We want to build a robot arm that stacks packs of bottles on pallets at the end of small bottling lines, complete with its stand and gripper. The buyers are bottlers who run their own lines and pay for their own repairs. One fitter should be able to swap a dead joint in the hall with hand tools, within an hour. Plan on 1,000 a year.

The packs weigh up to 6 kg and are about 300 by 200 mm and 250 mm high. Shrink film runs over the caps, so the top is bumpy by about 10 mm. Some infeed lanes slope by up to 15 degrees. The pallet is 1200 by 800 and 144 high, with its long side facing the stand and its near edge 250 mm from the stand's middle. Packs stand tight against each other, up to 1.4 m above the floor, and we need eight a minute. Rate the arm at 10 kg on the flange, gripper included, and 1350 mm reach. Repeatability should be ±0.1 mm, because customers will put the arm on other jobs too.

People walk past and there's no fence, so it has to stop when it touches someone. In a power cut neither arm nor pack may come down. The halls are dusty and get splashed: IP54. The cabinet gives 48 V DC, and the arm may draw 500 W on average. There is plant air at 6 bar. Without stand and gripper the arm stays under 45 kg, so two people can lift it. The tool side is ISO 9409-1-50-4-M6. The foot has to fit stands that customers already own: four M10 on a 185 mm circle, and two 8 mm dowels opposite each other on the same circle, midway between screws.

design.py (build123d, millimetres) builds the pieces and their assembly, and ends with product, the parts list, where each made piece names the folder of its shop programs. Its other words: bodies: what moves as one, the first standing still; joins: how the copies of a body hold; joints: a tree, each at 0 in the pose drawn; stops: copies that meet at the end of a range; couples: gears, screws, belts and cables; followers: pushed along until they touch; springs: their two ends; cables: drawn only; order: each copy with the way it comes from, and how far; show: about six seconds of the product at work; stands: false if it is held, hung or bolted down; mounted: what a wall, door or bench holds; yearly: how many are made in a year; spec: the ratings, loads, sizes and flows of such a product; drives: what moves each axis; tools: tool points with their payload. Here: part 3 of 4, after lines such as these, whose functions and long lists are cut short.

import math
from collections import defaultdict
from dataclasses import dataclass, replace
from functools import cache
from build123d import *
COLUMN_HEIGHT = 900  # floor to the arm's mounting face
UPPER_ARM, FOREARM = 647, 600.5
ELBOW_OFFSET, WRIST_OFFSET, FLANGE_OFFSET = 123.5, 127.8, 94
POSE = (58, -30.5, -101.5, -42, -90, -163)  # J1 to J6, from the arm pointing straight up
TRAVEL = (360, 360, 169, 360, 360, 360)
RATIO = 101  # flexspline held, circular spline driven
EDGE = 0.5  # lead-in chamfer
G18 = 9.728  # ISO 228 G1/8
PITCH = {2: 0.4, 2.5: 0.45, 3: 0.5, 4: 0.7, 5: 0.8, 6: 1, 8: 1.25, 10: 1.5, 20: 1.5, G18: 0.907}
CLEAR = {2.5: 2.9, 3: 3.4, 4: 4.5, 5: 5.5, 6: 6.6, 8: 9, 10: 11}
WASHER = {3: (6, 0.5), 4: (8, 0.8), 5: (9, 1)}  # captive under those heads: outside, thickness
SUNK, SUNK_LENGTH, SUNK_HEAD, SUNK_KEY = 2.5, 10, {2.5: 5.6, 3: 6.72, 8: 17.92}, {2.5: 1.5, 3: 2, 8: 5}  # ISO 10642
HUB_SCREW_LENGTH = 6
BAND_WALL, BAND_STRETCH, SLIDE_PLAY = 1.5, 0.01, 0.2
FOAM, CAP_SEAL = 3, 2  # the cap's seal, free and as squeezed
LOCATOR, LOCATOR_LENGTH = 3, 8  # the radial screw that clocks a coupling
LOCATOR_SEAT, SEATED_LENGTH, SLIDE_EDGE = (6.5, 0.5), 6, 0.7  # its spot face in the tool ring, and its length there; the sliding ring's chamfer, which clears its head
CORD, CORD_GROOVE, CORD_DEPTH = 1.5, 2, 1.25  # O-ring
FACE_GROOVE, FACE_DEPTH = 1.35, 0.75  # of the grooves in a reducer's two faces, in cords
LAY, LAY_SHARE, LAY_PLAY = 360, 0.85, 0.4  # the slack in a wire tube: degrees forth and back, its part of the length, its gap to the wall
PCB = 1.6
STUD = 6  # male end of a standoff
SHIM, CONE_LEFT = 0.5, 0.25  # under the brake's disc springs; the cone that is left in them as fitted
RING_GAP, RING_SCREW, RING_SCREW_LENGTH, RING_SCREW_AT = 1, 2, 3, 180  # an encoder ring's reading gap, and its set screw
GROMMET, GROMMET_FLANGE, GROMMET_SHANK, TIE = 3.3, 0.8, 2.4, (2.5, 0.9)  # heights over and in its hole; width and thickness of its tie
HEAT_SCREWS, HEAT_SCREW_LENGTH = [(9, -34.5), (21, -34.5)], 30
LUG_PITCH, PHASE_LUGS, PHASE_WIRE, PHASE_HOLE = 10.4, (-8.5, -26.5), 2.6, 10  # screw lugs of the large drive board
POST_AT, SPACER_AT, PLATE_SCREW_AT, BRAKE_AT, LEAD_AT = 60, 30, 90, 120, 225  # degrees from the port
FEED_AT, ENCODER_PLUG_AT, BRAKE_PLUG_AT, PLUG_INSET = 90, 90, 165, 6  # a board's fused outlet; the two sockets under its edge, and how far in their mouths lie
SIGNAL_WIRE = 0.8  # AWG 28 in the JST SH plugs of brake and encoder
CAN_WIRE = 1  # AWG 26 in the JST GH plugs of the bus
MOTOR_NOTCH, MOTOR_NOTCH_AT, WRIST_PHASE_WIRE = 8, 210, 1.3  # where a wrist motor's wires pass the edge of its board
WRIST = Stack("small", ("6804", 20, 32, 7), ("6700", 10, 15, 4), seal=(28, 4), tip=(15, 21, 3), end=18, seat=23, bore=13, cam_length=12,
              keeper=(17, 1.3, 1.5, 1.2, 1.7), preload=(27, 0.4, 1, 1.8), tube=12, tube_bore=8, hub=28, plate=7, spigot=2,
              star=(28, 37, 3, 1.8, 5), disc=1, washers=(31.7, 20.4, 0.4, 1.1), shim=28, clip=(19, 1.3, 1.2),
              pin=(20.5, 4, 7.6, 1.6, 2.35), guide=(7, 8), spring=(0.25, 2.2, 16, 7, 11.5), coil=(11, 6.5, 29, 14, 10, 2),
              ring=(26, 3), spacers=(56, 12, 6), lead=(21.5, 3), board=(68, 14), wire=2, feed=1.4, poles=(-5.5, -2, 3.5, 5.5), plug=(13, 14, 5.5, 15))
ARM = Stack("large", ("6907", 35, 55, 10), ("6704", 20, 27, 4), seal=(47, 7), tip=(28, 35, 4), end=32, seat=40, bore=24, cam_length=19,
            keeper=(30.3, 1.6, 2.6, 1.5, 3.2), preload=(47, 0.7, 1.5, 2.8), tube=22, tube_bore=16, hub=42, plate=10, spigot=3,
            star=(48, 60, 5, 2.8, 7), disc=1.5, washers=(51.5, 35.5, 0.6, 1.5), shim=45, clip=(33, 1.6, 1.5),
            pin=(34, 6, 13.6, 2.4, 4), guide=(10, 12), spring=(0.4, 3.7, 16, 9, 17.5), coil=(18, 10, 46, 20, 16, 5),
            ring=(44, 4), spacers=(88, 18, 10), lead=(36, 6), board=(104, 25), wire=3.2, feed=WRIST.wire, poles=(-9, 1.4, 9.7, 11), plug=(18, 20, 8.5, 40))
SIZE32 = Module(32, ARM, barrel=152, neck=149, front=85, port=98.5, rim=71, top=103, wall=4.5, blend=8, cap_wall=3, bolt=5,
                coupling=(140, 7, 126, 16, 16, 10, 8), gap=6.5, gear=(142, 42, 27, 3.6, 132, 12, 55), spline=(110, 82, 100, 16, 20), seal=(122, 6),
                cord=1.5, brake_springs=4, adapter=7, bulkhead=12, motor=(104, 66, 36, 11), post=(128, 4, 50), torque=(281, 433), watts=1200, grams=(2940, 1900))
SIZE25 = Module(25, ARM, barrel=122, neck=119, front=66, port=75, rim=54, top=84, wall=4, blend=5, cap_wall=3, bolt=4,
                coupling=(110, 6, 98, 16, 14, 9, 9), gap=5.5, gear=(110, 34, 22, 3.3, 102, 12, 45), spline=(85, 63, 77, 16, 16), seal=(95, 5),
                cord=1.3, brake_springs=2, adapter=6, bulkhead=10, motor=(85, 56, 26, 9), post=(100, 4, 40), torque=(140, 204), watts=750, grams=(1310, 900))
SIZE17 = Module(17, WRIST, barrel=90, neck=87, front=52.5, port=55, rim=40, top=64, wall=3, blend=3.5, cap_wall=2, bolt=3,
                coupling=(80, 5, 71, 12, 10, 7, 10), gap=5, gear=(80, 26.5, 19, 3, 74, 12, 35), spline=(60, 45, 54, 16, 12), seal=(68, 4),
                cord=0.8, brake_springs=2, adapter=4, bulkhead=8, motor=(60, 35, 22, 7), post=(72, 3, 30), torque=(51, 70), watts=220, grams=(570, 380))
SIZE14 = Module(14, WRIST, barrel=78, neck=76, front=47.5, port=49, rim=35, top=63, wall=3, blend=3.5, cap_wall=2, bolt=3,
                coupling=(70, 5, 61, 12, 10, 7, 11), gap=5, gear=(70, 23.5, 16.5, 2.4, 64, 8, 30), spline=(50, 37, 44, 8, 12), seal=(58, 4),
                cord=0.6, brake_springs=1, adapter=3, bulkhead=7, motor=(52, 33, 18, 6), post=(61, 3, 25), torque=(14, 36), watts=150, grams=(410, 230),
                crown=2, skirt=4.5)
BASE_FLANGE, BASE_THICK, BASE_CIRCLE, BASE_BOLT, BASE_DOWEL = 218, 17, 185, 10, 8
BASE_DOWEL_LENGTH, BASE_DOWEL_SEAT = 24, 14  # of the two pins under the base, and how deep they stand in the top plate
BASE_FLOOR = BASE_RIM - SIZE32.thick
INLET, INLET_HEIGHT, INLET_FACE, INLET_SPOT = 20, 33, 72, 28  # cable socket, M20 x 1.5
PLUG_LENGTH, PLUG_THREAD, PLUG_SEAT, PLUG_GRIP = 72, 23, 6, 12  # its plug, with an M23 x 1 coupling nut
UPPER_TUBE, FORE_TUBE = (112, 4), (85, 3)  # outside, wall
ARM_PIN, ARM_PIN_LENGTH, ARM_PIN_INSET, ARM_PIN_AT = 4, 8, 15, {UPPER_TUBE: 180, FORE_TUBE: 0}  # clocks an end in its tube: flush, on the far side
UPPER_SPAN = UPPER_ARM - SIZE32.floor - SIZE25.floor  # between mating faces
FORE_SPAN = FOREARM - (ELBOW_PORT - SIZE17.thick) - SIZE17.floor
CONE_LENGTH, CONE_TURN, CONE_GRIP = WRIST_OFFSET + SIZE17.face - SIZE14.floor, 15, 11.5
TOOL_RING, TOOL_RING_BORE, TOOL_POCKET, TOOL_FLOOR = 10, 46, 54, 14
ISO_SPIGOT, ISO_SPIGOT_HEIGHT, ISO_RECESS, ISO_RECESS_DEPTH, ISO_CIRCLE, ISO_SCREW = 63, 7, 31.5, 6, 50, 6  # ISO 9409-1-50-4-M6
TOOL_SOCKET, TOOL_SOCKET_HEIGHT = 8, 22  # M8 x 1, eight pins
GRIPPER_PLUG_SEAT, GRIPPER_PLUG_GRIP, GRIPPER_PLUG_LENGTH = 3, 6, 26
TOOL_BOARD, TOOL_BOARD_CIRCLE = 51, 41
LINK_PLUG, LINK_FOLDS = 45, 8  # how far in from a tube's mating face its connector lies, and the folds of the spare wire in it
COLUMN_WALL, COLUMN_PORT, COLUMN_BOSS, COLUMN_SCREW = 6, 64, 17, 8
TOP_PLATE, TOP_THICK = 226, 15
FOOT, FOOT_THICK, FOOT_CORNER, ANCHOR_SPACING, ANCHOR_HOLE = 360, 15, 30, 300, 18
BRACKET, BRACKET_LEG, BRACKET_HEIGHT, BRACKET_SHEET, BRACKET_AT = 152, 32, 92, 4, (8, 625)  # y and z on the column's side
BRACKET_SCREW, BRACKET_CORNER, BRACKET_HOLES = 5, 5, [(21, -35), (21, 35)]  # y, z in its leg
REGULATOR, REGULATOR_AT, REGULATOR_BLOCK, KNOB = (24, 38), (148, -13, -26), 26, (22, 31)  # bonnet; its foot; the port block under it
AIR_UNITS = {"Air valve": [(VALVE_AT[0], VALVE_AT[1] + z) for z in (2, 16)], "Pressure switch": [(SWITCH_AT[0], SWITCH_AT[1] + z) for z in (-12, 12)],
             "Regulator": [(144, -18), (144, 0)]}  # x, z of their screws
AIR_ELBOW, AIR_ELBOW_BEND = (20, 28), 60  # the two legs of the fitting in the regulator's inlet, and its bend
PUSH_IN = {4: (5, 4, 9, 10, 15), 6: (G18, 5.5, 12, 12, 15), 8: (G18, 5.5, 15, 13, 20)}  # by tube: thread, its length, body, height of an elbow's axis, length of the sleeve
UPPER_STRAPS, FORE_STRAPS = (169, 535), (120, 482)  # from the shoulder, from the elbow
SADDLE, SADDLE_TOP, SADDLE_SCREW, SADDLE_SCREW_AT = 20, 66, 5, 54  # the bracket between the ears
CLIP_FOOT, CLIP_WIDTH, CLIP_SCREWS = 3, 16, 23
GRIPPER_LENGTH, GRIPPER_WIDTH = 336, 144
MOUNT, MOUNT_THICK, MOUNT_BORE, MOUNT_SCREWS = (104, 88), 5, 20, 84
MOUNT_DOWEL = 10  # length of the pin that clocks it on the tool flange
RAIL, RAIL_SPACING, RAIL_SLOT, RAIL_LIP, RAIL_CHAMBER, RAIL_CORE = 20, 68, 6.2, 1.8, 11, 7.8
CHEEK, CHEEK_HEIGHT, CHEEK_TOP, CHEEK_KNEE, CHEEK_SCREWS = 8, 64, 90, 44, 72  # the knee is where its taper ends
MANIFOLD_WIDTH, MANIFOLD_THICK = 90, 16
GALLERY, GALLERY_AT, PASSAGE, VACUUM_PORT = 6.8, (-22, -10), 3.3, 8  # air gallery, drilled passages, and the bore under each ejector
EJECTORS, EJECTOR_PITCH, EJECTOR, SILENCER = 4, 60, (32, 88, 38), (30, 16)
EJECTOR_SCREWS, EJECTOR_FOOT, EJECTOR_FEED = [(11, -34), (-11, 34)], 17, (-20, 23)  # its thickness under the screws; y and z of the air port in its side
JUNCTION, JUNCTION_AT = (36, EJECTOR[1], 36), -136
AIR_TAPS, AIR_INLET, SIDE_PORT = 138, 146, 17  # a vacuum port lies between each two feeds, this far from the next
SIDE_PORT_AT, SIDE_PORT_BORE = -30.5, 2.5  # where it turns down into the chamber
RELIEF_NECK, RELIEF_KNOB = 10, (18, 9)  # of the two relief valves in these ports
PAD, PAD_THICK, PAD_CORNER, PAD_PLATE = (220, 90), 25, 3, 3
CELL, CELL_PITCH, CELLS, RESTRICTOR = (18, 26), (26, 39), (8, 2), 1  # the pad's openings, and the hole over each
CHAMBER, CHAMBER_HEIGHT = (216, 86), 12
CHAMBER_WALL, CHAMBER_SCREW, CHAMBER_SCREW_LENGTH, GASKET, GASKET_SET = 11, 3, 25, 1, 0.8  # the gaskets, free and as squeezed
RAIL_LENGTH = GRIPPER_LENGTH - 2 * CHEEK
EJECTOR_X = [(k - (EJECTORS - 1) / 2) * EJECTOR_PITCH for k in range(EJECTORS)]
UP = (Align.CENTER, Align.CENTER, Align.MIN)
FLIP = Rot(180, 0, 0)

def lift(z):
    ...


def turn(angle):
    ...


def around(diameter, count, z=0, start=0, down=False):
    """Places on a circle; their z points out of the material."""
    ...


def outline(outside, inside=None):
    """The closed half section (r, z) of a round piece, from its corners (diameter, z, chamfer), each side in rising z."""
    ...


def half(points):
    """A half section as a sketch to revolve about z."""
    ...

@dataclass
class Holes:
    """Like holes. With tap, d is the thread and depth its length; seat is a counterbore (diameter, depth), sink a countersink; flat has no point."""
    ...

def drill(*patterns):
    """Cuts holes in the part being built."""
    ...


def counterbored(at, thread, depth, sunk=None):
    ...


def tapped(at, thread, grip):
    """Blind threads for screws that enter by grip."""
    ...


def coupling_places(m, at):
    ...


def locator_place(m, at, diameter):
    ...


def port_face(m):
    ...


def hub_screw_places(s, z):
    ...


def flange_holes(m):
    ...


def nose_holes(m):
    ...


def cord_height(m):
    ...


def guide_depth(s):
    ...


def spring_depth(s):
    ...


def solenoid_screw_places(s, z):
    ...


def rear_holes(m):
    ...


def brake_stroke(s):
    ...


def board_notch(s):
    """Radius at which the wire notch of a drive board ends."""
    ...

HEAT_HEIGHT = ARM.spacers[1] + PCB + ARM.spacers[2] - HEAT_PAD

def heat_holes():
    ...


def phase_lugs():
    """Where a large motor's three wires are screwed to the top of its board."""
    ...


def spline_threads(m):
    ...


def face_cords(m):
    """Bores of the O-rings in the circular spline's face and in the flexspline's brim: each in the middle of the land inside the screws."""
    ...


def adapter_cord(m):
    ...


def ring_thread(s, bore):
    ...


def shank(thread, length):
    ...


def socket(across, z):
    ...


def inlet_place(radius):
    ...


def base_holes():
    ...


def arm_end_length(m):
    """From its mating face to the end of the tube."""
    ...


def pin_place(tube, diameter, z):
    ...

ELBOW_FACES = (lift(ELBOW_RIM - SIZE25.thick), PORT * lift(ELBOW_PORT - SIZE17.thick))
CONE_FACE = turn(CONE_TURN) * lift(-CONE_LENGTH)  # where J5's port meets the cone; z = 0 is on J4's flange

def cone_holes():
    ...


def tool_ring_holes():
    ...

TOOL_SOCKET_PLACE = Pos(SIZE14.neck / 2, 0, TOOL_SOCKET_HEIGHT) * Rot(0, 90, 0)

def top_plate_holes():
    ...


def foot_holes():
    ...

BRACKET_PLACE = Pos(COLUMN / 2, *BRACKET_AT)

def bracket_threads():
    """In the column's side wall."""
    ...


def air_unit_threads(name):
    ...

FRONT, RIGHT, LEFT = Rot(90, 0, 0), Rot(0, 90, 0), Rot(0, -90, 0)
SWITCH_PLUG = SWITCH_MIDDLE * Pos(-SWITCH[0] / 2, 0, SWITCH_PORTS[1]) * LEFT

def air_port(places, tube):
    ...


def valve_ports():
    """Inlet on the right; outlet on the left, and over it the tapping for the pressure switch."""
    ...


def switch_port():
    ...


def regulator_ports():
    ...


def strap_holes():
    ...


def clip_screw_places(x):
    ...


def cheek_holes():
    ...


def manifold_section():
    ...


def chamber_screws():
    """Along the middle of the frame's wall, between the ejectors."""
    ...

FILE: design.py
def manifold_holes():
    """z = 0 is its top. Air runs from the inlet along the gallery, out at the front, and by a tube to each ejector, which draws on the chamber below."""
    def front(places):
        return [Pos(x, -MANIFOLD_WIDTH / 2, -MANIFOLD_THICK / 2) * FRONT for x in places]

    def under(places):
        return [Pos(x, y, -MANIFOLD_THICK) * FLIP for x, y in places]

    (y, z), end = GALLERY_AT, GRIPPER_LENGTH / 2
    taps, ports, inlet = (-AIR_TAPS, AIR_TAPS), [x - SIDE_PORT for x in EJECTOR_X], [Pos(AIR_INLET, y, 0)]
    units = [Pos(x + u, v, 0) for x in (JUNCTION_AT, *EJECTOR_X) for u, v in EJECTOR_SCREWS]
    return {"vacuum": Holes([Pos(x, 0, 0) for x in EJECTOR_X], VACUUM_PORT, MANIFOLD_THICK, through=True),
            "cheeks": Holes(under((a * (end - CHEEK / 2), b * CHEEK_SCREWS / 2) for a in (-1, 1) for b in (-1, 1)), CLEAR[4], MANIFOLD_THICK, through=True),
            "chamber": tapped(under(chamber_screws()), CHAMBER_SCREW, CHAMBER_SCREW_LENGTH - PAD_PLATE - CHAMBER_HEIGHT - 2 * GASKET_SET),
            "units": tapped(units, 4, 8),
            "inlet": tapped(inlet, *PUSH_IN[8][:2]),
            "taps": Holes(front(taps), G18, 9, tap=True),
            "feeds": tapped(front(EJECTOR_X), *PUSH_IN[4][:2]),
            "passages": Holes(front([*taps, *EJECTOR_X]), PASSAGE, MANIFOLD_WIDTH / 2 + y),
            "ports": tapped(front(ports[1:]), *PUSH_IN[4][:2]),
            "port passages": Holes(front(ports[1:]), PASSAGE, MANIFOLD_WIDTH / 2 + SIDE_PORT_AT + 1.5),
            "port drops": Holes(under((x, SIDE_PORT_AT) for x in ports[1:]), SIDE_PORT_BORE, MANIFOLD_THICK / 2),
            "plugs": Holes([Pos(side * end, y, z) * Rot(0, side * 90, 0) for side in (-1, 1)], 8, 11, tap=True, through=True)}


def make_manifold():
    with BuildPart() as manifold:
        extrude(Plane.YZ * manifold_section(), amount=GRIPPER_LENGTH / 2, both=True)
        drill(*manifold_holes().values())
    return manifold.part


def ejector_holes():
    return counterbored([Pos(x, y, EJECTOR[2]) for x, y in EJECTOR_SCREWS], 4, EJECTOR[2], EJECTOR[2] - EJECTOR_FOOT)


def ejector_port():
    return air_port([Pos(EJECTOR[0] / 2, *EJECTOR_FEED) * RIGHT], 4)


def make_ejector():
    with BuildPart() as ejector:
        Box(*EJECTOR, align=UP)
        chamfer(ejector.edges().filter_by(Axis.X).group_by(Axis.Z)[-1], 1.5)
        drill(ejector_holes(), Holes([FLIP], VACUUM_PORT, 10), ejector_port())
    return ejector.part


def junction_holes():
    return counterbored([Pos(x, y, JUNCTION[2]) for x, y in EJECTOR_SCREWS], 4, JUNCTION[2], JUNCTION[2] - EJECTOR_FOOT)


def make_junction_box():
    with BuildPart() as box:
        Box(*JUNCTION, align=UP)
        fillet(box.edges().filter_by(Axis.Y).group_by(Axis.Z)[-1], 8)
        drill(junction_holes())
    return box.part


def make_silencer():
    diameter, length = SILENCER
    with BuildPart() as silencer:
        Cylinder(diameter / 2, length, align=UP)
        fillet(silencer.edges().sort_by(Axis.Z)[-1], 4)
        drill(Holes(around(diameter / 2.2, 6, length), 3, 4))
    return silencer.part


def chamber_plan(holes=True):
    with BuildSketch() as plan:
        RectangleRounded(*CHAMBER, CHAMBER_WALL / 2)
        RectangleRounded(*(size - 2 * CHAMBER_WALL for size in CHAMBER), CHAMBER_WALL / 2, mode=Mode.SUBTRACT)
        if holes:
            with Locations(*chamber_screws()):
                Circle(CLEAR[CHAMBER_SCREW] / 2, mode=Mode.SUBTRACT)
    return plan.sketch


def chamber_holes():
    return Holes([Pos(x, y, CHAMBER_HEIGHT) for x, y in chamber_screws()], CLEAR[CHAMBER_SCREW], CHAMBER_HEIGHT, through=True)


def make_chamber_frame():
    """The wall of the vacuum chamber, between manifold and suction plate."""
    with BuildPart() as frame:
        extrude(chamber_plan(holes=False), amount=CHAMBER_HEIGHT)
        drill(chamber_holes())
    return frame.part


def make_chamber_gasket():
    """Drawn at its free thickness, a fifth of it in the piece that squeezes it"""
    with BuildPart() as gasket:
        extrude(chamber_plan(), amount=GASKET)
    return gasket.part


def pad_plan(cells=True):
    with BuildSketch() as plan:
        RectangleRounded(*PAD, PAD_CORNER)
        if cells:
            with GridLocations(*CELL_PITCH, *CELLS):
                SlotOverall(CELL[1], CELL[0], rotation=90, mode=Mode.SUBTRACT)
    return plan.sketch


def suction_plate_holes():
    return [Holes([Pos(x, y, 0) * FLIP for x, y in chamber_screws()], CLEAR[CHAMBER_SCREW], PAD_PLATE, through=True, sink=SUNK_HEAD[CHAMBER_SCREW]),
            Holes([place * FLIP for place in GridLocations(*CELL_PITCH, *CELLS).local_locations], RESTRICTOR, PAD_PLATE, through=True)]


def make_suction_plate():
    """Closes the chamber, and has a restrictor over each of the pad's cells. An open cell lets in 7.5 l/min, so with half of them open
    the four ejectors (35 l/min and 85 kPa each) still keep 49 kPa"""
    with BuildPart() as plate:
        extrude(pad_plan(cells=False), amount=PAD_PLATE)
        drill(*suction_plate_holes())
    return plate.part


def make_suction_pad():
    """Closed-cell foam on an adhesive film; it beds down round the bottles' caps, and is peeled off when worn."""
    with BuildPart() as pad:
        extrude(pad_plan(), amount=PAD_THICK)
    return pad.part


def make_relief_valve():
    """Stud, hexagon, and the lock nut under its knob."""
    with BuildPart() as valve:
        revolve(half(outline([*shank(*PUSH_IN[4][:2]), (8, 0), (8, RELIEF_NECK)])), Axis.Z)
        extrude(socket(12, 0), amount=5)
        extrude(socket(10, RELIEF_NECK - 3), amount=2)
    return valve.part


def make_relief_knob():
    diameter, height = RELIEF_KNOB
    with BuildPart() as knob:
        revolve(half(outline([(diameter, 0, EDGE), (diameter, height, 2)])), Axis.Z)
        with Locations(*around(diameter + 1, 8, start=22.5)):
            Cylinder(1.5, height, align=UP, mode=Mode.SUBTRACT)
    return knob.part


def make_test_plug():
    with BuildPart() as plug:
        revolve(half(outline([*shank(*PUSH_IN[4][:2]), (10, 0), (10, 1)])), Axis.Z)
        extrude(socket(8, 1), amount=4)
    return plug.part


def make_air_tap():
    with BuildPart() as tap:
        revolve(half(outline([*shank(G18, 7), (12, 0), (12, 4), (25, 4, 2), (25, 18, 4)])), Axis.Z)
        extrude(socket(14, 0), amount=4)
    return tap.part


# ================================================================ pieces, their places, and the order of assembly
ORANGE, BLACK, BRIGHT = "#e2702c paint", "#131418 paint", "aluminium"
BAR, CASTING, PROFILE = "aluminium 6061-T6", "aluminium A356", "aluminium 6063-T6"  # the castings are A356-T6, heat-treated before they are machined
PIECES, PLACES, BODIES = {}, defaultdict(list), defaultdict(list, column=[])
JOINS, JOINTS, STOPS, FOLLOWERS, SPRINGS, COUPLES, DRIVES, CABLES, ORDER = [], [], [], [], [], [], [], [], []


def made(name, material, finish, **more):
    PIECES[name] = {"folder": name.lower().replace(" ", "_"), "material": material, "finish": finish, **more}
    return name


def bought(name, sold_as, **more):
    PIECES[name] = {"bought": sold_as, **more}
    return name


def cap_screw(thread, length):
    return bought(f"Cap screw M{thread}x{length}", f"ISO4762 M{thread}x{length}", finish="blackened steel")


def diamond_pin(name, diameter, length):
    return bought(name, f"straight diamond locating pin {diameter} x {length}, shank m6, head g6", material="hardened steel", finish="steel")


def xyz(vector):
    return [round(c, 6) for c in vector]


def way(place, direction=(0, 0, 1)):
    return xyz((place * Pos(*direction)).position - place.position)


def threads(holes):
    return [{"male": False, "d": holes.d, "pitch": holes.pitch, "from": xyz(p.position), "to": xyz((p * lift(-holes.depth)).position)} for p in holes.at]


def stud(d, length, pitch=0, top=0):
    return [{"male": True, "d": d, "pitch": pitch or PITCH[d], "from": [0, 0, top], "to": [0, 0, top - length]}]


def standoff(thread, length):
    return bought(f"Standoff M{thread}x{length}", f"hexagon standoff M{thread} x {length}, male and female", material="brass", finish="nickel",
                  threads=stud(thread, STUD) + threads(Holes([lift(length)], thread, min(length - 0.8, 9), tap=True)))


def put(name, body, *places):
    """Places copies of a piece on a body, and gives their names."""
    names = [f"{name}-{len(PLACES[name]) + k + 1}" for k in range(len(places))]
    PLACES[name] += places
    BODIES[body] += names
    return names


def within(frame, places):
    return [frame * place for place in places]


def join(kind, first, second):
    JOINS.extend([a, b, kind] for a, b in zip(first, second))


def step(copies, frame, travel, direction=(0, 0, 1)):
    """One step: the copies come in along the frame's z, from the side that the travel's sign gives."""
    return {"put": copies, "from": way(frame, [c * math.copysign(1, travel) for c in direction]), "travel": abs(travel)}


def group(name, steps, frame, travel, **more):
    return [{"group": name, "steps": steps}, {**step(["@" + name], frame, travel), **more}]


def spot(body, frame, point, direction):
    return [body, xyz((frame * Pos(*point)).position), way(frame, Vector(direction).normalized())]


def cable(d, finish, *spots):
    CABLES.append({"d": d, "finish": finish, "through": list(spots)})


def backward(spots):
    return [[body, point, [-c for c in direction]] for body, point, direction in reversed(spots)]


def ball_bearing(bearing, place, inner_body, outer_body):
    number, *sizes = bearing
    sold_as = f"BEARING {number}" if number == "6804" else "deep groove ball bearing {}-2RS, {} x {} x {}".format(number, *sizes)
    return (put(bought(f"Bearing {number} inner ring", sold_as, finish="steel"), inner_body, place),
            put(bought(f"Bearing {number} outer ring", sold_as, finish="steel"), outer_body, place))


def coupling_screws(m, body, face):
    """Drawn tight. They stand half a turn loose until the neighbour's keyholes are twisted home and the locator is in. Then the sliding ring is pushed back,
    and an open-end torque spanner tightens them through the gap, M5 to 6.5, M4 to 3.3 and M3 to 1.4 N m"""
    name = bought(f"Hexagon screw M{m.bolt}x{m.bolt_length}", f"hexagon head screw M{m.bolt} x {m.bolt_length}, 10.9, with captive washer, ISO 10644", material="steel",
                  finish="blackened steel", threads=stud(m.bolt, m.bolt_length - WASHER[m.bolt][1]))
    return step(put(name, body, *coupling_places(m, face * lift(m.thick))), face, 30)


def locate(m, body, face):
    sunk, length = (LOCATOR_SEAT[1], SEATED_LENGTH) if face is TOOL_FACE else (0, LOCATOR_LENGTH)
    place = locator_place(m, face, m.neck - 2 * sunk)
    return step(put(cap_screw(LOCATOR, length), body, place), place, 20)


def couple(name, steps, m, body, face, side):
    """Builds a unit aside, enters the screw heads in the keyholes, twists it home and clocks it. side: 1 if the unit has the flange, -1 if the port."""
    twist = {"at": xyz(face.position), "axis": way(face), "angle": -side * m.twist}
    ORDER.extend([*group(name, steps, face, side * 40, turn=twist), locate(m, body, face)])


def build_module(number, name, m, frame, output, held, driven):
    """One joint: frame and held are the housing's place and body, output and driven the flange's. Gives the steps that build it."""
    s, n, spinning, slipping, catch, release = m.stack, m.size, f"{name} rotor", f"{name} star", f"{name} brake", f"{name} plunger"
    far = m.top - m.face + 20
    reducer = f"strain wave reducer size {n}, ratio 100, hollow hat type with crossed roller bearing"
    motor = f"frameless torque motor {m.motor[0]} x {m.motor[2]}, 48 V {m.watts} W"
    encoder = f"dual magnetic ring encoder {s.ring[0]}, 5 V, absolute"

    def gear_part(part, share, body, place, **more):
        return put(bought(f"{part} {n}", reducer, material="steel", finish="steel", grams=round(share * m.grams[0]), **more), body, place)

    def lip_seal(bore, outside, width, z, kind="rotary shaft seal", body=held):
        return put(bought(f"Lip seal {bore}", f"{kind} {bore} x {outside} x {width}, NBR", material="rubber NBR", finish="black rubber"), body, frame * lift(z))

    def o_ring(piece, bore, cord, body, z):
        return put(bought(f"{piece} {n}", f"ORING {bore:g}x{cord}", material="rubber NBR"), body, frame * lift(z))

    def encoder_ring(kind, bore, body, z):
        """Gives the ring, and the step that tightens its set screw."""
        place = frame * lift(z) * turn(RING_SCREW_AT)
        magnets = bought(f"{kind.capitalize()} encoder ring {s.name}", f"{encoder}, {kind} ring", material="steel", finish="blackened steel", threads=threads(ring_thread(s, bore)))
        screw = place * Pos(bore / 2 + RING_SCREW_LENGTH, 0, s.ring[1] / 2) * Rot(0, 90, 0)
        return put(magnets, body, place), step(put(bought("Encoder set screw", f"ISO4026 M{RING_SCREW}x{RING_SCREW_LENGTH}"), body, screw), screw, s.ring[0] / 2)

    housing = put(made(f"Housing {n}", CASTING, ORANGE), held, frame)
    stator = put(bought(f"Stator {n}", motor, material="steel", finish="copper", grams=round(0.75 * m.grams[1])), held, frame * lift(m.stator_front))
    rotor = put(bought(f"Rotor {n}", motor, material="steel", finish="nickel", grams=round(0.25 * m.grams[1])), spinning, frame * lift(m.stator_front))
    shaft = put(made(f"Motor shaft {n}", "alloy steel 42CrMo4", "steel"), spinning, frame)
    rear = put(made(f"Rear plate {n}", BAR, BRIGHT), held, frame)
    rear_screws = put(cap_screw(m.post[1], 4 * m.post[1]), held, *within(frame, rear_holes(m)[0].at))
    adapter = put(made(f"Adapter plate {n}", BAR, BRIGHT), held, frame)
    front_in, front_out = ball_bearing(s.bearing, frame * lift(m.adapter_back - s.bearing[3]), spinning, held)
    rear_in, rear_out = ball_bearing(s.bearing, frame * lift(m.seat - s.spigot), spinning, held)
    tube_in, tube_out = ball_bearing(s.tube_bearing, frame * lift(m.head - RING_GAP - s.tube_bearing[3]), driven, spinning)
    shaft_seal = lip_seal(s.bearing[1], *s.seal, m.adapter_back - s.bearing[3] - 1 - s.seal[1])
    output_seal = lip_seal(m.spline[0], *m.seal, m.gear_ring - m.seal[1], "narrow rotary shaft seal for strain wave gears,")
    tip_seal = lip_seal(*s.tip, m.tip, "narrow rotary shaft seal", driven)
    cord, sunk = o_ring("O ring", adapter_cord(m), CORD, held, cord_height(m)), (FACE_DEPTH - 0.5) * m.cord
    spline_cord = o_ring("Spline O ring", face_cords(m)[0], m.cord, driven, m.gear_front + sunk)
    brim_cord = o_ring("Brim O ring", face_cords(m)[1], m.cord, held, m.gear_back - sunk)
    wave = bought(f"Wave washer {s.name}", f"wave spring washer for a {s.bearing[2]} bearing seat, {s.preload[0]} inside, {s.preload[1]} thick, free height {s.preload[3]}",
                  material="spring steel", finish="blackened steel", flexible=True)
    preload = put(wave, held, frame * lift(m.seat - s.spigot + s.bearing[3]))
    keeper = put(bought(f"Retaining ring {s.end}", f"spiral retaining ring, a circlip without lugs for a DIN 471 groove, {s.end} x {s.keeper[3]}",
                        material="spring steel", finish="blackened steel", flexible=True), spinning, frame * lift(m.keeper))
    generator = gear_part("Wave generator", 0.12, spinning, frame)
    flexspline = gear_part("Flexspline", 0.1, held, frame)
    outer_race = gear_part("Outer race", 0.39, held, frame)
    inner_race = gear_part("Inner race", 0.25, driven, output)
    spline = gear_part("Circular spline", 0.14, driven, output, threads=threads(spline_threads(m)))
    nose = put(made(f"Nose ring {n}", BAR, "black anodised"), held, frame)
    nose_screws = put(cap_screw(m.bolt, m.gear[6]), held, *within(frame, nose_holes(m)[0].heads()))
    slide = put(made(f"Slide ring {n}", "acetal (POM)", "black plastic"), held, frame * lift(m.slide + SLIDE_PLAY - m.front - m.seam) * FLIP)
    flange = put(made(f"Output flange {n}", "aluminium 7075-T6", "black anodised"), driven, output)
    flange_screws = put(cap_screw(m.bolt, m.spline[4]), driven, *within(output, flange_holes(m)[0].heads()))
    tube = put(made(f"Wire tube {n}", BAR, BRIGHT), driven, output)
    hub = put(made(f"Tube hub {s.name}", BAR, BRIGHT), driven, output * lift(m.face))
    hub_screws = put(bought("Hub screw", f"ISO10642 M{SUNK}x{HUB_SCREW_LENGTH}"), driven, *within(output, hub_screw_places(s, m.face)))

    deck = frame * lift(m.deck)
    brake = deck * turn(BRAKE_AT)
    guide = brake * Pos(s.pin[0], 0, 0)
    magnet = f"push solenoid {s.coil[0]} mm with conical pole, 12 V 2 W, {s.coil[5]} N over {brake_stroke(s):g} mm in pull-in at four times that voltage"
    sleeve = put(bought(f"Brake guide {s.name}", "hardened and ground drill bush without head, {} x {} x {}".format(s.pin[1], *s.guide), material="hardened steel", finish="steel"),
                 held, guide * lift(-guide_depth(s)))
    bush = put(bought(f"Lead bush {s.name}", f"sleeve grommet for a {s.lead[1]} mm lead", material="rubber NBR", finish="black rubber"), held, deck * turn(LEAD_AT) * Pos(s.lead[0], 0, 0))
    spring = put(made(f"Brake spring {s.name}", "spring steel", "steel", flexible=True), held, guide * lift(-spring_depth(s)))
    pin = put(made(f"Brake pin {s.name}", "alloy steel 42CrMo4", "steel"), catch, guide)
    star = put(made(f"Brake star {s.name}", "steel C45", "steel"), slipping, deck * lift(s.star[2]))
    discs = put(made(f"Friction disc {s.name}", "phosphor bronze", "bronze"), spinning, deck * lift(s.star[2] - s.disc), deck * lift(s.star[2] + s.star[3]))
    washer = bought(f"Disc spring {s.name}", "disc spring for ball bearings {} x {} x {}, free height {}".format(*s.washers), material="spring steel", finish="blackened steel", flexible=True)
    nest = [put(washer, spinning, frame * lift(m.springs + k * s.washers[2])) for k in range(m.brake_springs)]
    journal = s.bearing[1]
    shim = put(bought(f"Shim {journal}", f"shim ring DIN 988, {journal} x {s.shim} x {SHIM}", material="steel", finish="steel"), spinning, frame * lift(m.springs - SHIM))
    clips = put(bought(f"Circlip {journal}", f"circlip DIN 471, {journal} x {s.clip[2]}", material="spring steel", finish="blackened steel", flexible=True),
                spinning, *[frame * lift(z) for z in m.clips])
    solenoid = put(bought(f"Brake solenoid {s.name}", magnet, material="steel", finish="zinc steel"), held, brake)
    plunger = put(bought(f"Brake plunger {s.name}", magnet, material="steel", finish="nickel"), release, guide)
    solenoid_screws = put(cap_screw(3, 6), held, *within(deck, solenoid_screw_places(s, PCB)))
    motor_ring, motor_screw = encoder_ring("motor", s.end, spinning, m.motor_ring)
    head = put(bought(f"Encoder head {s.name}", encoder + ", read head", material="FR4", finish="green plastic"), held, frame * lift(m.head))
    spacer = put(made(f"Encoder spacer {s.name}", BAR, BRIGHT), driven, output * lift(m.head - RING_GAP))
    output_ring, output_screw = encoder_ring("output", s.tube_bearing[1], driven, m.head + PCB + RING_GAP)
    lower = put(standoff(3, s.spacers[1]), held, *within(frame, around(s.spacers[0], 3, m.deck, SPACER_AT)))
    upper = put(standoff(3, s.spacers[2]), held, *within(frame, around(s.spacers[0], 3, m.head + PCB, SPACER_AT)))
    board = put(made(f"Drive board {s.name}", "FR4", "green plastic"), held, frame * lift(m.board))
    board_screws = put(cap_screw(3, 6), held, *within(frame, around(s.spacers[0], 3, m.board + PCB, SPACER_AT)))
    posts = put(standoff(m.post[1], m.post[2]), held, *within(frame, around(m.post[0], 3, m.deck, POST_AT)))

    mouths = [(held, frame * lift(m.board + PCB)), (driven, output * lift(m.face) * FLIP)]
    grommet = bought(f"Wire grommet {s.name}", f"slit sleeve grommet for a hole of {s.tube_bore}", material="rubber NBR", finish="black rubber")
    tie = bought(f"Cable tie {s.name}", f"cable tie {TIE[0]} x 100, cut off", material="PA6", finish="white plastic", flexible=True)
    grommets, ties = ([put(piece, body, mouth * lift(z))[0] for body, mouth in mouths] for piece, z in ((grommet, 0), (tie, GROMMET_FLANGE)))
    cooling = []
    if s is ARM:
        cooling = [put(made("Heat block", PROFILE, BRIGHT), held, deck), put(cap_screw(3, HEAT_SCREW_LENGTH), held, *within(deck, heat_holes().heads())),
                   put(bought("Thermal pad", "self-adhesive thermal gap pad, 5 W/mK, insulating", material="silicone", finish="grey rubber"), held, deck * lift(HEAT_HEIGHT))]
        join("glue", cooling[2], cooling[0])

    join("glue", stator + rotor + front_out + sleeve, housing + shaft + adapter + rear)
    join("clamp", clips + keeper + ties, shaft * 3 + grommets)
    join("press", generator + front_in + rear_in + tube_in + hub + bush + grommets, shaft * 3 + tube * 2 + rear + board + tube)
    join("press", shaft_seal + output_seal + tip_seal, adapter + nose + flange)

    parent, child, sign = (driven, held, -1) if m is SIZE32 else (held, driven, 1)  # J1 and J2 turn about their own flanges
    axis = {"type": "hinge", "at": xyz(frame.position), "axis": way(frame)}
    JOINTS.append({"name": name, "on": parent, "moves": child, **axis, "range": [side * TRAVEL[number] - POSE[number] for side in (-1, 1)]})
    JOINTS.append({"name": spinning, "on": held, "moves": spinning, **axis})
    JOINTS.append({"name": slipping, "on": spinning, "moves": slipping, **axis, "holds_by": discs[:1] + star})
    stroke = [0, brake_stroke(s)]
    JOINTS.extend({"name": body, "type": "slide", "on": held, "moves": body, "at": xyz(guide.position), "axis": way(frame), "range": stroke} for body in (release, catch))
    STOPS.extend({"joint": release, "at": at, "between": plunger + solenoid} for at in stroke)
    FOLLOWERS.append({"joint": catch, "between": pin + plunger, "toward": 1})
    floor = guide * lift(-spring_depth(s))
    SPRINGS.append({"copy": spring[0], "from": [held, xyz(floor.position)], "to": [catch, xyz((floor * lift(s.spring[3])).position)]})
    COUPLES.append({"follows": spinning, "drive": name, "ratio": sign * RATIO, "between": generator + spline, "unit": True})
    DRIVES.append({"joint": name, "by": stator + rotor, "rated": m.torque[0], "peak": m.torque[1], "speed": SPEEDS[number], "brake": True})

    wire_motor(m, frame, held)
    wire_brake_and_encoder(m, deck, held)

    def front(*lots):
        return [step(lot, frame, -far) for lot in lots]

    def behind(*lots):
        return [step(lot, frame, far) for lot in lots]

    return [{"put": housing}, *front(stator), *behind(rear, rear_screws, bush, sleeve), *front(preload),
            *group(f"{name} shaft", [{"put": shaft}, *behind(rotor, rear_in + rear_out), *front(front_in + front_out)], frame, -far),
            *group(f"{name} adapter", [{"put": adapter}, *behind(shaft_seal, cord)], frame, -far),
            *group(f"{name} reducer", [{"put": generator + flexspline + outer_race + inner_race + spline}, *behind(brim_cord), *front(spline_cord)], frame, -far),
            *group(f"{name} nose", [{"put": nose}, *behind(output_seal)], frame, -far), *front(nose_screws, keeper, slide),
            *group(f"{name} flange", [{"put": flange}, *behind(tip_seal)], frame, -far), *front(flange_screws),
            *group(f"{name} tube", [{"put": tube}, *front(hub)], frame, -far), *front(hub_screws, grommets[1:]),
            *behind(tube_in + tube_out, clips[:1], shim, *nest, discs[:1], star, discs[1:], clips[1:], spring, pin, solenoid + plunger),
            *behind(solenoid_screws, motor_ring), motor_screw, *behind(lower, head, upper, spacer, output_ring), output_screw,
            *behind(posts, *cooling, board, board_screws, grommets[:1]), {"put": ties, "in_place": "tied"}]


def stretch_on(band, seat):
    join("press", band, [f"{seat} {band[0].split()[-1]}"])  # it holds by its own stretch
    ORDER.append({"put": band, "in_place": "opened"})  # a closed ring, parked on the barrel and rolled into place


def close_module(m, frame, body):
    """Band and cap go on last, when the coupling is tight and the wires are on their terminals."""
    stretch_on(put(made(f"Joint band {m.size}", "rubber NBR", "black rubber"), body, frame * lift(-m.front - m.band)), "Slide ring" if m.skirt else "Nose ring")
    thread, length = m.post[1], 2 * m.post[1] + 2
    seal = bought(f"Cap seal {m.size}", f"ring of closed-cell EPDM foam, {FOAM} x {FOAM}, {m.barrel} outside", material="EPDM foam", finish="black rubber")
    screw = bought(f"Sealing screw M{thread}x{length}", f"socket head sealing screw M{thread} x {length}, with an O-ring in its head", material="steel", finish="blackened steel",
                   threads=stud(thread, length))
    lots = (put(seal, body, frame), put(made(f"Cap {m.size}", "PC-ABS", "#131418 plastic"), body, frame),
            put(screw, body, *within(frame, around(m.post[0], 3, m.notch, POST_AT))))
    ORDER.extend(step(lot, frame, 70) for lot in lots)


def upper_holder(arm, place, start):
    body, clamp = "upper arm", f"conduit holder NW23 on a stainless T-bolt band clamp {UPPER_TUBE[0]}"
    strap = put(bought("Upper arm strap", clamp, material="stainless steel", finish="stainless steel"), body, place)
    holder = put(bought("Upper arm hose holder", clamp, material="PA6", finish="black plastic"), body, place)
    join("clamp", strap, arm)
    return [step(strap + holder, start, UPPER_ARM)]  # the band, loose at its T-bolt, is slid on before the tube's second end is bonded in


def fore_holder(arm, place, start):
    """The band is slid on before the tube's second end is bonded in."""
    body, out = "forearm", place * RIGHT
    strap = put(made("Forearm strap", "stainless steel 304", "stainless steel"), body, place)
    clip = bought("Forearm hose holder", "conduit clip NW23 with latch, for two screws", material="PA6", finish="black plastic")
    join("clamp", strap, arm)
    return [step(strap, start, FOREARM), step(put(made("Holder bracket", PROFILE, BRIGHT), body, place), out, 40),
            *[step(put(cap_screw(SADDLE_SCREW, 10), body, ear), ear, 20) for ear in within(place, strap_holes().at)],
            step(put(clip, body, place), out, 20), step(put(cap_screw(3, 8), body, *within(place, clip_screw_places(SADDLE_TOP + CLIP_FOOT))), out, 60)]


def build_arm(name, tube, straps, axis, ends, plugs):
    """A tube with its hose holders, its harness and its two ends, which are pinned while their glue is wet. axis: x along the arm, y toward the hose; ends: (module size, mating face) twice."""
    size, start = ends[0]
    arm = put(made(f"{name.capitalize()} tube", PROFILE, ORANGE), name, start * lift(arm_end_length(size)))

    def fit(m, face):
        end = put(made(f"Arm end {m.size}", BAR, ORANGE), name, face)
        place = face * pin_place(tube, tube[0], arm_end_length(m) + ARM_PIN_INSET) * lift(-ARM_PIN_LENGTH)
        pin = put(bought("Arm pin", f"ISO2338 {ARM_PIN}x{ARM_PIN_LENGTH}", finish=ORANGE), name, place)
        join("glue", end, arm)
        join("press", pin, end)
        return [step(end, face, -80), step(pin, place, 12)]

    steps = [{"put": arm}, *fit(*ends[0])]
    for x in straps:
        place = axis * Location(Plane((x, 0, 0), x_dir=(0, 1, 0), z_dir=(1, 0, 0)))
        steps += (fore_holder if tube is FORE_TUBE else upper_holder)(arm, place, start)
    return steps + fit(*ends[1]) + [step(connect(m.stack, name, place), face, -2 * LINK_PLUG) for (m, face), place in zip(ends, plugs)]


def seal_arm(m, body, face):
    """The band covers the spanner gap once the screws are tight."""
    stretch_on(put(made(f"Arm band {m.size}", "rubber NBR", "black rubber"), body, face * lift(m.thick)), "Arm end")


def connect(s, body, place):
    """A mated pair on its leads. It is plugged by hand outside the open coupling or cap, and pushed in with its spare wire."""
    pair = f"keyed in-line cable connector pair with latch, 2 x {s.plug[3]} A and 2 signal poles"
    return [put(bought(f"Harness {kind} {s.name}", pair, material="PA6", finish="yellow plastic"), body, place)[0] for kind in ("socket", "plug")]


def on_flange(m, face):
    """The frame of a module whose port lies on this mating face."""
    return face * port_face(m).inverse()


SPEEDS = (178, 178, 223, 178, 237, 237)  # degrees a second
BASE = lift(COLUMN_HEIGHT) * turn(-90)  # its x points out of the cable socket
BASE_FACE = BASE * lift(BASE_FLOOR) * turn(180)
OUT1 = BASE_FACE * lift(-SIZE32.face)
J1 = OUT1 * turn(180 + POSE[0])
OUT2 = J1 * port_face(SIZE32) * lift(-SIZE32.face)
J2 = OUT2 * turn(POSE[1])
UPPER_FOOT = J2 * port_face(SIZE32)
UPPER_HEAD = UPPER_FOOT * lift(UPPER_SPAN) * FLIP
J3 = on_flange(SIZE25, UPPER_HEAD)
OUT3 = J3 * turn(POSE[2])
ELBOW = OUT3 * lift(-ELBOW_OFFSET) * turn(180)
FORE_FOOT = ELBOW * ELBOW_FACES[1] * turn(180)
FORE_HEAD = FORE_FOOT * lift(FORE_SPAN) * FLIP
J4 = on_flange(SIZE17, FORE_HEAD)
OUT4 = J4 * turn(POSE[3] - CONE_TURN)
CONE = OUT4 * lift(SIZE17.face)
J5 = on_flange(SIZE14, CONE * CONE_FACE)
OUT5 = J5 * turn(POSE[4])
J6 = on_flange(SIZE14, OUT5 * lift(SIZE14.face))
OUT6 = J6 * turn(POSE[5])
TOOL_FACE = OUT6 * lift(SIZE14.face)
TOOL = OUT6 * lift(-FLANGE_OFFSET)
GRIPPER = TOOL * turn(-90)
# The in-line connectors: x runs along the wires, from socket to plug
BASE_PLUG = BASE * lift(ARM.plug[2] / 2) * turn(180)
SHOULDER_PLUG = J1 * Pos(SIZE32.way, 0, SIZE32.deck + ARM.plug[0]) * Rot(0, -90, 0) * turn(180)
UPPER_PLUGS = [J2 * Pos(SIZE32.floor + LINK_PLUG, 0, 0) * FLIP, J2 * Pos(UPPER_ARM - SIZE25.floor - LINK_PLUG, 0, 0)]
FORE_PLUGS = [ELBOW * Pos(FOREARM - SIZE17.floor - x, 0, 0) * FLIP for x in (FORE_SPAN - LINK_PLUG, LINK_PLUG)]
MODULES = [("J1 base", SIZE32, J1, OUT1, "shoulder", "column"), ("J2 shoulder", SIZE32, J2, OUT2, "upper arm", "shoulder"),
           ("J3 elbow", SIZE25, J3, OUT3, "upper arm", "forearm"), ("J4 wrist 1", SIZE17, J4, OUT4, "forearm", "wrist 1"),
           ("J5 wrist 2", SIZE14, J5, OUT5, "wrist 1", "wrist 2"), ("J6 wrist 3", SIZE14, J6, OUT6, "wrist 2", "tool")]


def push_in(tube, body, place, elbow=True):
    """Screws a fitting into its port, and gives that step."""
    thread, length, *_ = PUSH_IN[tube]
    kind = "elbow" if elbow else "fitting"
    name = bought(f"Push-in {kind} {tube}", f"push-in {kind} {'G1/8' if thread == G18 else f'M{thread}'} for {tube} mm tube, with sealing ring", material="brass", finish="nickel",
                  threads=stud(thread, length))
    return step(put(name, body, place), place, length + 2)


# The fittings on the column, each as tube, place, and whether it is an elbow
VALVE_IN, VALVE_OUT, VALVE_TAP = ((tube, port.at[0] * turn(angle), tube == 8) for tube, port, angle in zip((6, 8, 4), valve_ports(), (0, -90, 0)))
SWITCH_IN, REGULATOR_OUT = (4, switch_port().at[0], False), (6, regulator_ports().at[1], False)

def build_air_supply():
    body = "column"
    valve, switch, regulator = "3/2 solenoid air valve G1/8, normally open, 24 V 3 W", "digital pressure switch with its cable plug, 24 V", "air pressure regulator G1/8, 0.5 to 7 bar"

    def part(name, sold_as, material, finish, grams, place=Pos(), ports=()):
        more = {"threads": [thread for holes in (air_unit_threads(name), *ports) for thread in threads(holes)]} if ports else {}
        return put(bought(name, sold_as, material=material, finish=finish, grams=grams, **more), body, BRACKET_PLACE * place)

    units = [part("Air valve", valve, "aluminium", "#77787f paint", 120, ports=valve_ports()) + part("Valve coil", valve, "PA6", "#15151f plastic", 70),
             part("Pressure switch", switch, "aluminium", "#1c1c28 paint", 55, ports=[switch_port()]) + part("Switch display", switch, "PC", "#9a98b0 plastic", 3)
             + part("Switch plug", switch, "PA6", "#2a2b36 plastic", 12, SWITCH_PLUG),
             part("Regulator", regulator, "aluminium", "#55534c paint", 110, ports=[regulator_ports()])
             + part("Regulator knob", regulator, "PA6", "#74303f plastic", 10, Pos(*REGULATOR_AT) * lift(REGULATOR[1] + 3))]
    inlet = BRACKET_PLACE * regulator_ports().at[0]
    elbow = bought("Air elbow", f"push-in fitting G1/8 for 6 mm tube, {AIR_ELBOW_BEND} degree swivel elbow", material="brass", finish="chrome", grams=25, threads=stud(G18, 7))
    steps = [{"put": put(made("Valve bracket", "aluminium 5052-H32", "#8b9091 anodised aluminium"), body, BRACKET_PLACE)}]
    for name, unit, fittings in zip(AIR_UNITS, units, ((VALVE_IN, VALVE_OUT, VALVE_TAP), (SWITCH_IN,), (REGULATOR_OUT,))):
        screws = put(cap_screw(4, 10), body, *within(BRACKET_PLACE * Pos(0, BRACKET_SHEET, 0), air_unit_threads(name).at))
        fitted = [{"put": unit}, *[push_in(tube, body, BRACKET_PLACE * place, bent) for tube, place, bent in fittings]]
        steps += [*group(name.lower(), fitted, FRONT, 40), step(screws, FRONT, -40)]
    steps.append(step(put(elbow, body, inlet), inlet, 20))
    screws = put(cap_screw(BRACKET_SCREW, 10), body, *within(Pos(BRACKET_SHEET, 0, FOOT_THICK), bracket_threads().at))
    ORDER.extend([*group("air supply", steps, RIGHT, 30), step(screws, RIGHT, 30)])


def build_column():
    body, floor, top = "column", Pos(), lift(COLUMN_HEIGHT - TOP_THICK)
    column = put(made("Column", PROFILE, "#96989b anodised aluminium"), body, lift(FOOT_THICK))
    foot = put(made("Foot plate", "mild steel S235", "#3a3b40 paint"), body, floor)
    plate = put(made("Top plate", "mild steel S235", "#3a3b40 paint"), body, top)
    pins = around(BASE_CIRCLE, 2, COLUMN_HEIGHT - BASE_DOWEL_SEAT)
    dowels = put(bought("Base dowel", f"ISO2338 {BASE_DOWEL}x{BASE_DOWEL_LENGTH}"), body, *pins)
    join("press", dowels, plate * 2)
    ORDER.extend([{"put": column}, step(foot, floor, -30), step(put(bought("Foot screw", f"ISO10642 M{COLUMN_SCREW}x35"), body, *foot_holes()[0].at), floor, -50),
                  step(plate, floor, 30), step(put(cap_screw(COLUMN_SCREW, 30), body, *within(top, top_plate_holes()[0].heads())), floor, 50), step(dowels, floor, 30),
                  step(put(made("Base", CASTING, BLACK), body, BASE), floor, 30),
                  step(put(cap_screw(BASE_BOLT, 30), body, *within(BASE, base_holes()[0].at)), floor, 80), coupling_screws(SIZE32, body, BASE_FACE)])
    inlet = BASE * inlet_place(INLET_FACE)
    poles = "3 x 30 A, earth and 4 signal poles, keyed, IP65"
    base_socket = put(bought("Base socket", f"M23 power socket for an M20 panel hole, with O-ring, {poles}", material="brass", finish="nickel", grams=45,
                             threads=stud(INLET, 9) + stud(PLUG_THREAD, PLUG_GRIP, 1, PLUG_SEAT + PLUG_GRIP)), body, inlet)
    plug = put(bought("Cable plug", f"M23 power plug with cable clamp, {poles}", material="brass", finish="nickel", grams=110,
                      threads=threads(Holes([FLIP], PLUG_THREAD, PLUG_GRIP, tap=True, pitch=1))), body, inlet * lift(PLUG_SEAT), CABLE_END)
    coupling = put(bought("Hose coupling", "compressed air coupling with conduit gland, 6 bar", material="brass", finish="nickel", grams=120), body, HOSE_END)
    ORDER.extend([step(base_socket, inlet, 50), step(plug[:1], inlet, 50), step(plug[1:] + coupling, floor, 50)])


def build_links():
    def module(k):
        name, m, frame, _, held, _ = MODULES[k]
        return build_module(k, *MODULES[k]) + ([] if frame is J5 else [coupling_screws(m, held, frame * port_face(m))])

    ORDER.append(step(connect(ARM, "column", BASE_PLUG), BASE, 2 * LINK_PLUG))
    couple("J1 module", module(0), SIZE32, "column", BASE_FACE, 1)
    couple("J2 module", module(1), SIZE32, "shoulder", J1 * port_face(SIZE32), 1)
    ORDER.append(step(connect(ARM, "shoulder", SHOULDER_PLUG), J1, 2 * LINK_PLUG))
    couple("upper arm", build_arm("upper arm", UPPER_TUBE, UPPER_STRAPS[::-1], J2, [(SIZE25, UPPER_HEAD), (SIZE32, UPPER_FOOT)], UPPER_PLUGS[::-1]), SIZE32, "upper arm", UPPER_FOOT, 1)
    seal_arm(SIZE32, "upper arm", UPPER_FOOT)
    couple("J3 module", module(2), SIZE25, "upper arm", UPPER_HEAD, -1)
    seal_arm(SIZE25, "upper arm", UPPER_HEAD)
    elbow_face = OUT3 * lift(SIZE25.face)
    couple("elbow", [{"put": put(made("Elbow", CASTING, ORANGE), "forearm", ELBOW)}, coupling_screws(SIZE25, "forearm", elbow_face), coupling_screws(SIZE17, "forearm", FORE_FOOT)],
           SIZE25, "forearm", elbow_face, -1)
    couple("forearm", build_arm("forearm", FORE_TUBE, FORE_STRAPS, ELBOW, [(SIZE17, FORE_FOOT), (SIZE17, FORE_HEAD)], FORE_PLUGS), SIZE17, "forearm", FORE_FOOT, 1)
    seal_arm(SIZE17, "forearm", FORE_FOOT)
    couple("J4 module", module(3), SIZE17, "forearm", FORE_HEAD, -1)
    seal_arm(SIZE17, "forearm", FORE_HEAD)
    couple("J5 module", [*module(4), step(put(made("Wrist cone", BAR, ORANGE), "wrist 1", CONE), CONE, 30),
                         step(put(cap_screw(SIZE14.bolt, 16), "wrist 1", *within(CONE, cone_holes()[0].heads())), CONE, 40),
                         locate(SIZE14, "wrist 1", CONE * CONE_FACE), coupling_screws(SIZE17, "wrist 1", CONE)], SIZE17, "wrist 1", CONE, -1)
    couple("J6 module", module(5), SIZE14, "wrist 2", J6 * port_face(SIZE14), -1)
    lots = [put(standoff(3, WRIST.spacers[2]), "tool", *within(TOOL, around(TOOL_BOARD_CIRCLE, 2, TOOL_FLOOR, 90))),
            put(made("Tool board", "FR4", "green plastic"), "tool", TOOL_BOARD_PLACE),
            put(cap_screw(3, 6), "tool", *within(TOOL_BOARD_PLACE, around(TOOL_BOARD_CIRCLE, 2, PCB, 90))),
            put(made("Tool ring", BAR, "black anodised"), "tool", TOOL_FACE),
            put(bought("Tool ring screw", f"ISO10642 M{SUNK}x{SUNK_LENGTH}"), "tool", *within(TOOL_FACE, tool_ring_holes()[0].at))]
    tool_socket = bought("Tool socket", "M8 panel socket, eight pins", material="brass", finish="nickel", grams=9,
                         threads=stud(TOOL_SOCKET, 9, 1) + stud(TOOL_SOCKET, GRIPPER_PLUG_GRIP, 1, GRIPPER_PLUG_SEAT + GRIPPER_PLUG_GRIP))
    couple("tool end", [{"put": put(made("Tool flange", BAR, "black anodised"), "tool", TOOL)},
                        step(put(tool_socket, "tool", TOOL * TOOL_SOCKET_PLACE), TOOL * TOOL_SOCKET_PLACE, 20),
                        *[step(lot, TOOL, 40) for lot in lots], coupling_screws(SIZE14, "tool", TOOL_FACE)], SIZE14, "tool", TOOL_FACE, -1)
    for _, m, frame, _, held, _ in MODULES:
        close_module(m, frame, held)


def feed_elbows():
    """For each ejector, the places of the elbows in the manifold's front and in its own side."""
    return [(MANIFOLD * feed, MANIFOLD * Pos(x, 0, 0) * ejector_port().at[0] * turn(-90)) for x, feed in zip(EJECTOR_X, manifold_holes()["feeds"].at)]


def build_gripper():
    body, holes = "tool", manifold_holes()
    under, along = GRIPPER * lift(-MOUNT_THICK), GRIPPER * Rot(0, 90, 0)
    corners = [GRIPPER * Pos(a * MOUNT_SCREWS / 2, b * RAIL_SPACING / 2, 0) for a in (-1, 1) for b in (-1, 1)]
    plate = put(made("Gripper plate", BAR, BRIGHT), body, under)
    bush = put(made("Centring bush", BAR, BRIGHT), body, GRIPPER)
    dowel = put(diamond_pin("Gripper dowel", ISO_SCREW, MOUNT_DOWEL), body, under * turn(90) * Pos(ISO_CIRCLE / 2, 0, 0))
    join("press", bush + dowel, plate * 2)
    rails = put(made("Gripper rail", PROFILE, BRIGHT), body, *[under * Pos(-RAIL_LENGTH / 2, side * RAIL_SPACING / 2, -RAIL / 2) * Rot(0, 90, 0) for side in (-1, 1)])
    nut = bought("Slot nut", "T-slot nut M5, slot 6", material="steel", finish="zinc steel", threads=threads(Holes([lift(1.2)], 5, 4.9, tap=True)))
    nuts = put(nut, body, *[corner * lift(-MOUNT_THICK - RAIL_LIP) for corner in corners])
    ends = [GRIPPER * turn(a) * Location(Plane.YZ.offset(RAIL_LENGTH / 2)) for a in (0, 180)]
    steps = [{"put": plate}, step(bush + dowel, GRIPPER, 20), step(rails, GRIPPER, -20), step(nuts[:2], along, -RAIL_LENGTH), step(nuts[2:], along, RAIL_LENGTH),
             step(put(cap_screw(5, 10), body, *corners), GRIPPER, 20)]
    for end in ends:
        steps += [step(put(made("Gripper cheek", BAR, BRIGHT), body, end), end, 20), step(put(cap_screw(5, 16), body, *within(end, cheek_holes()[0].heads())), end, 30)]
    ORDER.extend([*group("gripper frame", steps, GRIPPER, -30), step(put(cap_screw(ISO_SCREW, 12), body, *within(under, around(ISO_CIRCLE, 4, 0, 45, down=True))), GRIPPER, -30)])

    ejector = "compact vacuum ejector for manifold mounting, 1 mm nozzle, 24 V 2 W, with normally open suction valve, blow-off valve, non-return valve, vacuum switch, gasket and silencer"
    seats = [MANIFOLD * Pos(x, 0, 0) for x in EJECTOR_X]
    steps = [{"put": put(made("Manifold", PROFILE, "black anodised"), body, MANIFOLD)}]
    steps += [step(put(bought("Gallery plug", "ISO4026 M8x8"), body, place), place, 20) for place in within(MANIFOLD, holes["plugs"].at)]
    for k, (seat, (feed, port)) in enumerate(zip(seats, feed_elbows()), 1):
        unit = (put(bought("Ejector", ejector, material="PA6-GF30", finish="#20302a plastic", grams=130, threads=threads(ejector_port())), body, seat)
                + put(bought("Silencer", ejector, material="PA6", finish="#b01e48 plastic", grams=10), body, seat * Pos(0, -EJECTOR[1] / 2, EJECTOR[2] / 2) * FRONT))
        steps += [push_in(4, body, feed), *group(f"ejector {k}", [{"put": unit}, push_in(4, body, port)], seat, 40)]
    junction = bought("Junction box", "potted junction box for four valves and sensors, 24 V, IP65", material="PA6", finish="#1b1d1c plastic", grams=60)
    tap = bought("Air tap", "self-sealing air coupling G1/8 with cap", material="PA6", finish="#8e2444 plastic", grams=18, threads=stud(G18, 7))
    screws = [seat * head for seat in seats for head in ejector_holes().heads()] + within(JUNCTION_PLACE, junction_holes().heads())
    steps += [step(put(junction, body, JUNCTION_PLACE), GRIPPER, 40), step(put(cap_screw(4, 25), body, *screws), GRIPPER, 50), push_in(8, body, INLET_ELBOW),
              step(put(tap, body, *within(MANIFOLD, holes["taps"].at)), GRIPPER, -20, (0, 1, 0))]
    # The two relief valves limit the vacuum on thin film, and the plug between them takes a gauge for setting them
    relief = "adjustable vacuum relief valve M5, with knob, lock nut and sealing ring"
    left, middle, right = within(MANIFOLD, holes["ports"].at)
    for port in (left, right):
        steps.append(step(put(bought("Relief valve", relief, material="brass", finish="nickel", grams=9, threads=stud(*PUSH_IN[4][:2])), body, port)
                          + put(bought("Relief knob", relief, material="PA6", finish="#8e2444 plastic", grams=2), body, port * lift(RELIEF_NECK)), port, 30))
    steps.append(step(put(bought("Test plug", "hexagon blanking plug M5, with sealing ring", material="brass", finish="nickel", threads=stud(*PUSH_IN[4][:2])), body, middle), middle, 30))
    frame = MANIFOLD * lift(-MANIFOLD_THICK - GASKET_SET - CHAMBER_HEIGHT)
    floor = frame * lift(-GASKET_SET - PAD_PLATE)
    gaskets = put(made("Chamber gasket", "rubber NBR", "black rubber"), body, MANIFOLD * lift(-MANIFOLD_THICK - GASKET), floor * lift(PAD_PLATE))
    sheet = put(made("Suction plate", BAR, BRIGHT), body, floor)
    pad = put(made("Suction pad", "foam", "#141838 rubber"), body, floor * lift(-PAD_THICK))
    join("glue", pad, sheet)
    steps += [step(lot, GRIPPER, -40) for lot in (gaskets[:1], put(made("Chamber frame", "acetal (POM)", "black plastic"), body, frame), gaskets[1:], sheet,
                                                  put(bought("Chamber screw", f"ISO10642 M{CHAMBER_SCREW}x{CHAMBER_SCREW_LENGTH}"), body, *within(floor, suction_plate_holes()[0].at)), pad)]
    ORDER.extend([*group("suction bar", steps, GRIPPER, -60), step(put(cap_screw(4, 25), body, *within(MANIFOLD, holes["cheeks"].at)), GRIPPER, -40)])
    plug = bought("Gripper plug", "M8 cable plug, eight pins", material="brass", finish="nickel", grams=8, threads=threads(Holes([FLIP], TOOL_SOCKET, GRIPPER_PLUG_GRIP, tap=True, pitch=1)))
    ORDER.append(step(put(plug, body, GRIPPER_PLUG), GRIPPER_PLUG, 20))


# ================================================================ wiring
@dataclass
class Core:
    """One of the four wires from board to board."""
    d: float
    colour: str
    bundle: tuple  # x, y in a grommet
    row: float  # -y beside the motor
    inner: float  # y of its terminals; both rows have 48 V and CAN high on pin 1
    outer: float


def bus_wires(s):
    red, black, blue, white = s.poles
    nook = s.wire / 4 + 0.8
    return [Core(s.wire, "red plastic", (0, -s.wire / 2), -1.5 * s.wire + 0.7, red, -black), Core(s.wire, "black plastic", (0, s.wire / 2), -0.5 * s.wire + 0.8, black, -red),
            Core(CAN_WIRE, "blue plastic", (-nook, 0), 1.5, blue, -white), Core(CAN_WIRE, "white plastic", (nook, 0), 2.8, white, -blue)]


def wire_brake_and_encoder(m, deck, body):
    """The brake's two wires and the encoder's seven loop outward under the board and back into side-entry sockets at its edge, where it stands clear of the rim."""
    s, out, back = m.stack, (1, 0, 0), (-1, 0, 0)
    mouth, level = s.board[0] / 2 - PLUG_INSET, m.board - m.deck - 1.5

    def loop(angle, y):
        frame = deck * turn(angle)
        return [spot(body, frame, (mouth + 2, y, level - 7), out), spot(body, frame, (mouth + 5.5, y, level - 3.5), (0, 0, 1)),
                spot(body, frame, (mouth + 2, y, level), back), spot(body, frame, (mouth, y, level), back)]

    for y, colour in ((-0.5, "red plastic"), (0.5, "black plastic")):
        cable(SIGNAL_WIRE, colour, spot(body, deck * turn(BRAKE_AT), (s.pin[0] - 2 * y, s.coil[0] / 2, s.coil[1] + 2), (-0.5, 1, 0)), *loop(BRAKE_PLUG_AT, y))
    for y in range(-3, 4):
        cable(SIGNAL_WIRE, "grey plastic", spot(body, deck * turn(ENCODER_PLUG_AT), (s.ring[0] / 2 + 0.5, y, s.spacers[1] + PCB / 2), out), *loop(ENCODER_PLUG_AT, y))


def wire_motor(m, frame, body):
    """A wrist motor's three wires pass the board's edge to a screw terminal on top; a large motor's pass through the board to their lugs."""
    s, up = m.stack, (0, 0, 1)
    lead = (turn(LEAD_AT) * Pos(s.lead[0], 0, 0)).position
    winding, level = Vector(0, 0, m.stator_back + m.motor[3]), m.board + PCB + 6.5
    if s is WRIST:
        notch, top = (turn(MOTOR_NOTCH_AT) * Pos(s.board[0] / 2 - 1.5, 0, 0)).position, m.board + PCB + 3
        for k, place in enumerate(around(1.2 * WRIST_PHASE_WIRE, 3, start=LEAD_AT), -1):
            wire = lead + place.position
            cable(WRIST_PHASE_WIRE, "black plastic", spot(body, frame, wire + winding, up), spot(body, frame, wire + (0, 0, m.deck + 1.5), up),
                  spot(body, frame, notch + (0, 1.6 * k, top - 5), up), spot(body, frame, lead + (-4, 3.5 * k, top), (1, 0, 0)))
        return
    for lug, place in zip(phase_lugs(), around(1.2 * PHASE_WIRE, 3, start=LEAD_AT)):
        wire = lead + place.position
        heading = (Vector(lug) - wire).normalized()
        cable(PHASE_WIRE, "black plastic", spot(body, frame, wire + winding, up), spot(body, frame, wire + (0, 0, level - 10.5), up),
              spot(body, frame, wire + heading * 10.5 + (0, 0, level), heading), spot(body, frame, Vector(*lug, level) - heading * 2, heading))


def arch(d):
    """From a board's middle to a terminal that a wire of this diameter reaches in easy bends."""
    return 6.5 * d + 6


def terminals(s):
    """x of a drive board's two rows of terminals: beyond its grommet, and behind its wire notch."""
    return -arch(s.wire), board_notch(s) - 2.5 * s.wire


def slack_lay(s, core, top, bottom):
    """Points and directions of a core that swings out to the tube's wall, one turn round it and back. That leaves it 5 to 27 longer than
    the way between the ties; a whole turn of the joint takes up 0.4, and winds the loose cores round each other."""
    start, count = Vector(core.bundle), 16
    spread = (s.tube_bore - core.d) / 2 - LAY_PLAY - start.length

    def at(t):
        swing = math.sin(math.pi * t) ** 2
        out = start.normalized() * (start.length + spread * (1 - (1 - swing) ** 4))
        return out.rotate(Axis.Z, LAY * swing) + (0, 0, top + LAY_SHARE * (bottom - top) * t)

    return [(at(k / count), at(k / count + 0.001) - at(k / count - 0.001)) for k in range(count + 1)]


def through_tube(k, core, fed=None):
    """From a board's inner terminals, or as the thinner core fed from its fused outlet, through both grommets and the wire tube between them."""
    _, m, frame, output, held, driven = MODULES[k]
    top, down, start = m.board + PCB, (0, 0, -1), terminals(m.stack)[0]
    if fed:
        core, frame, start = fed, frame * turn(FEED_AT - 180), -arch(fed.d)
    (x, y), bend = core.bundle, max(3.2 * core.d, 5)
    return [spot(held, frame, (start, core.inner, top + 1.5 * core.d), (1, 0, 0)), spot(held, frame, (x - bend, (2 * y + core.inner) / 3, top + GROMMET + bend), (1, -core.inner / 15, 0)),
            spot(held, frame, (x, y, top + GROMMET), down), *[spot(held, frame, *row) for row in slack_lay(m.stack, core, top - GROMMET_SHANK, m.face + GROMMET_SHANK)],
            spot(driven, output, (x, y, m.face + GROMMET_SHANK), down), spot(driven, output, (x, y, m.face - GROMMET), down)]
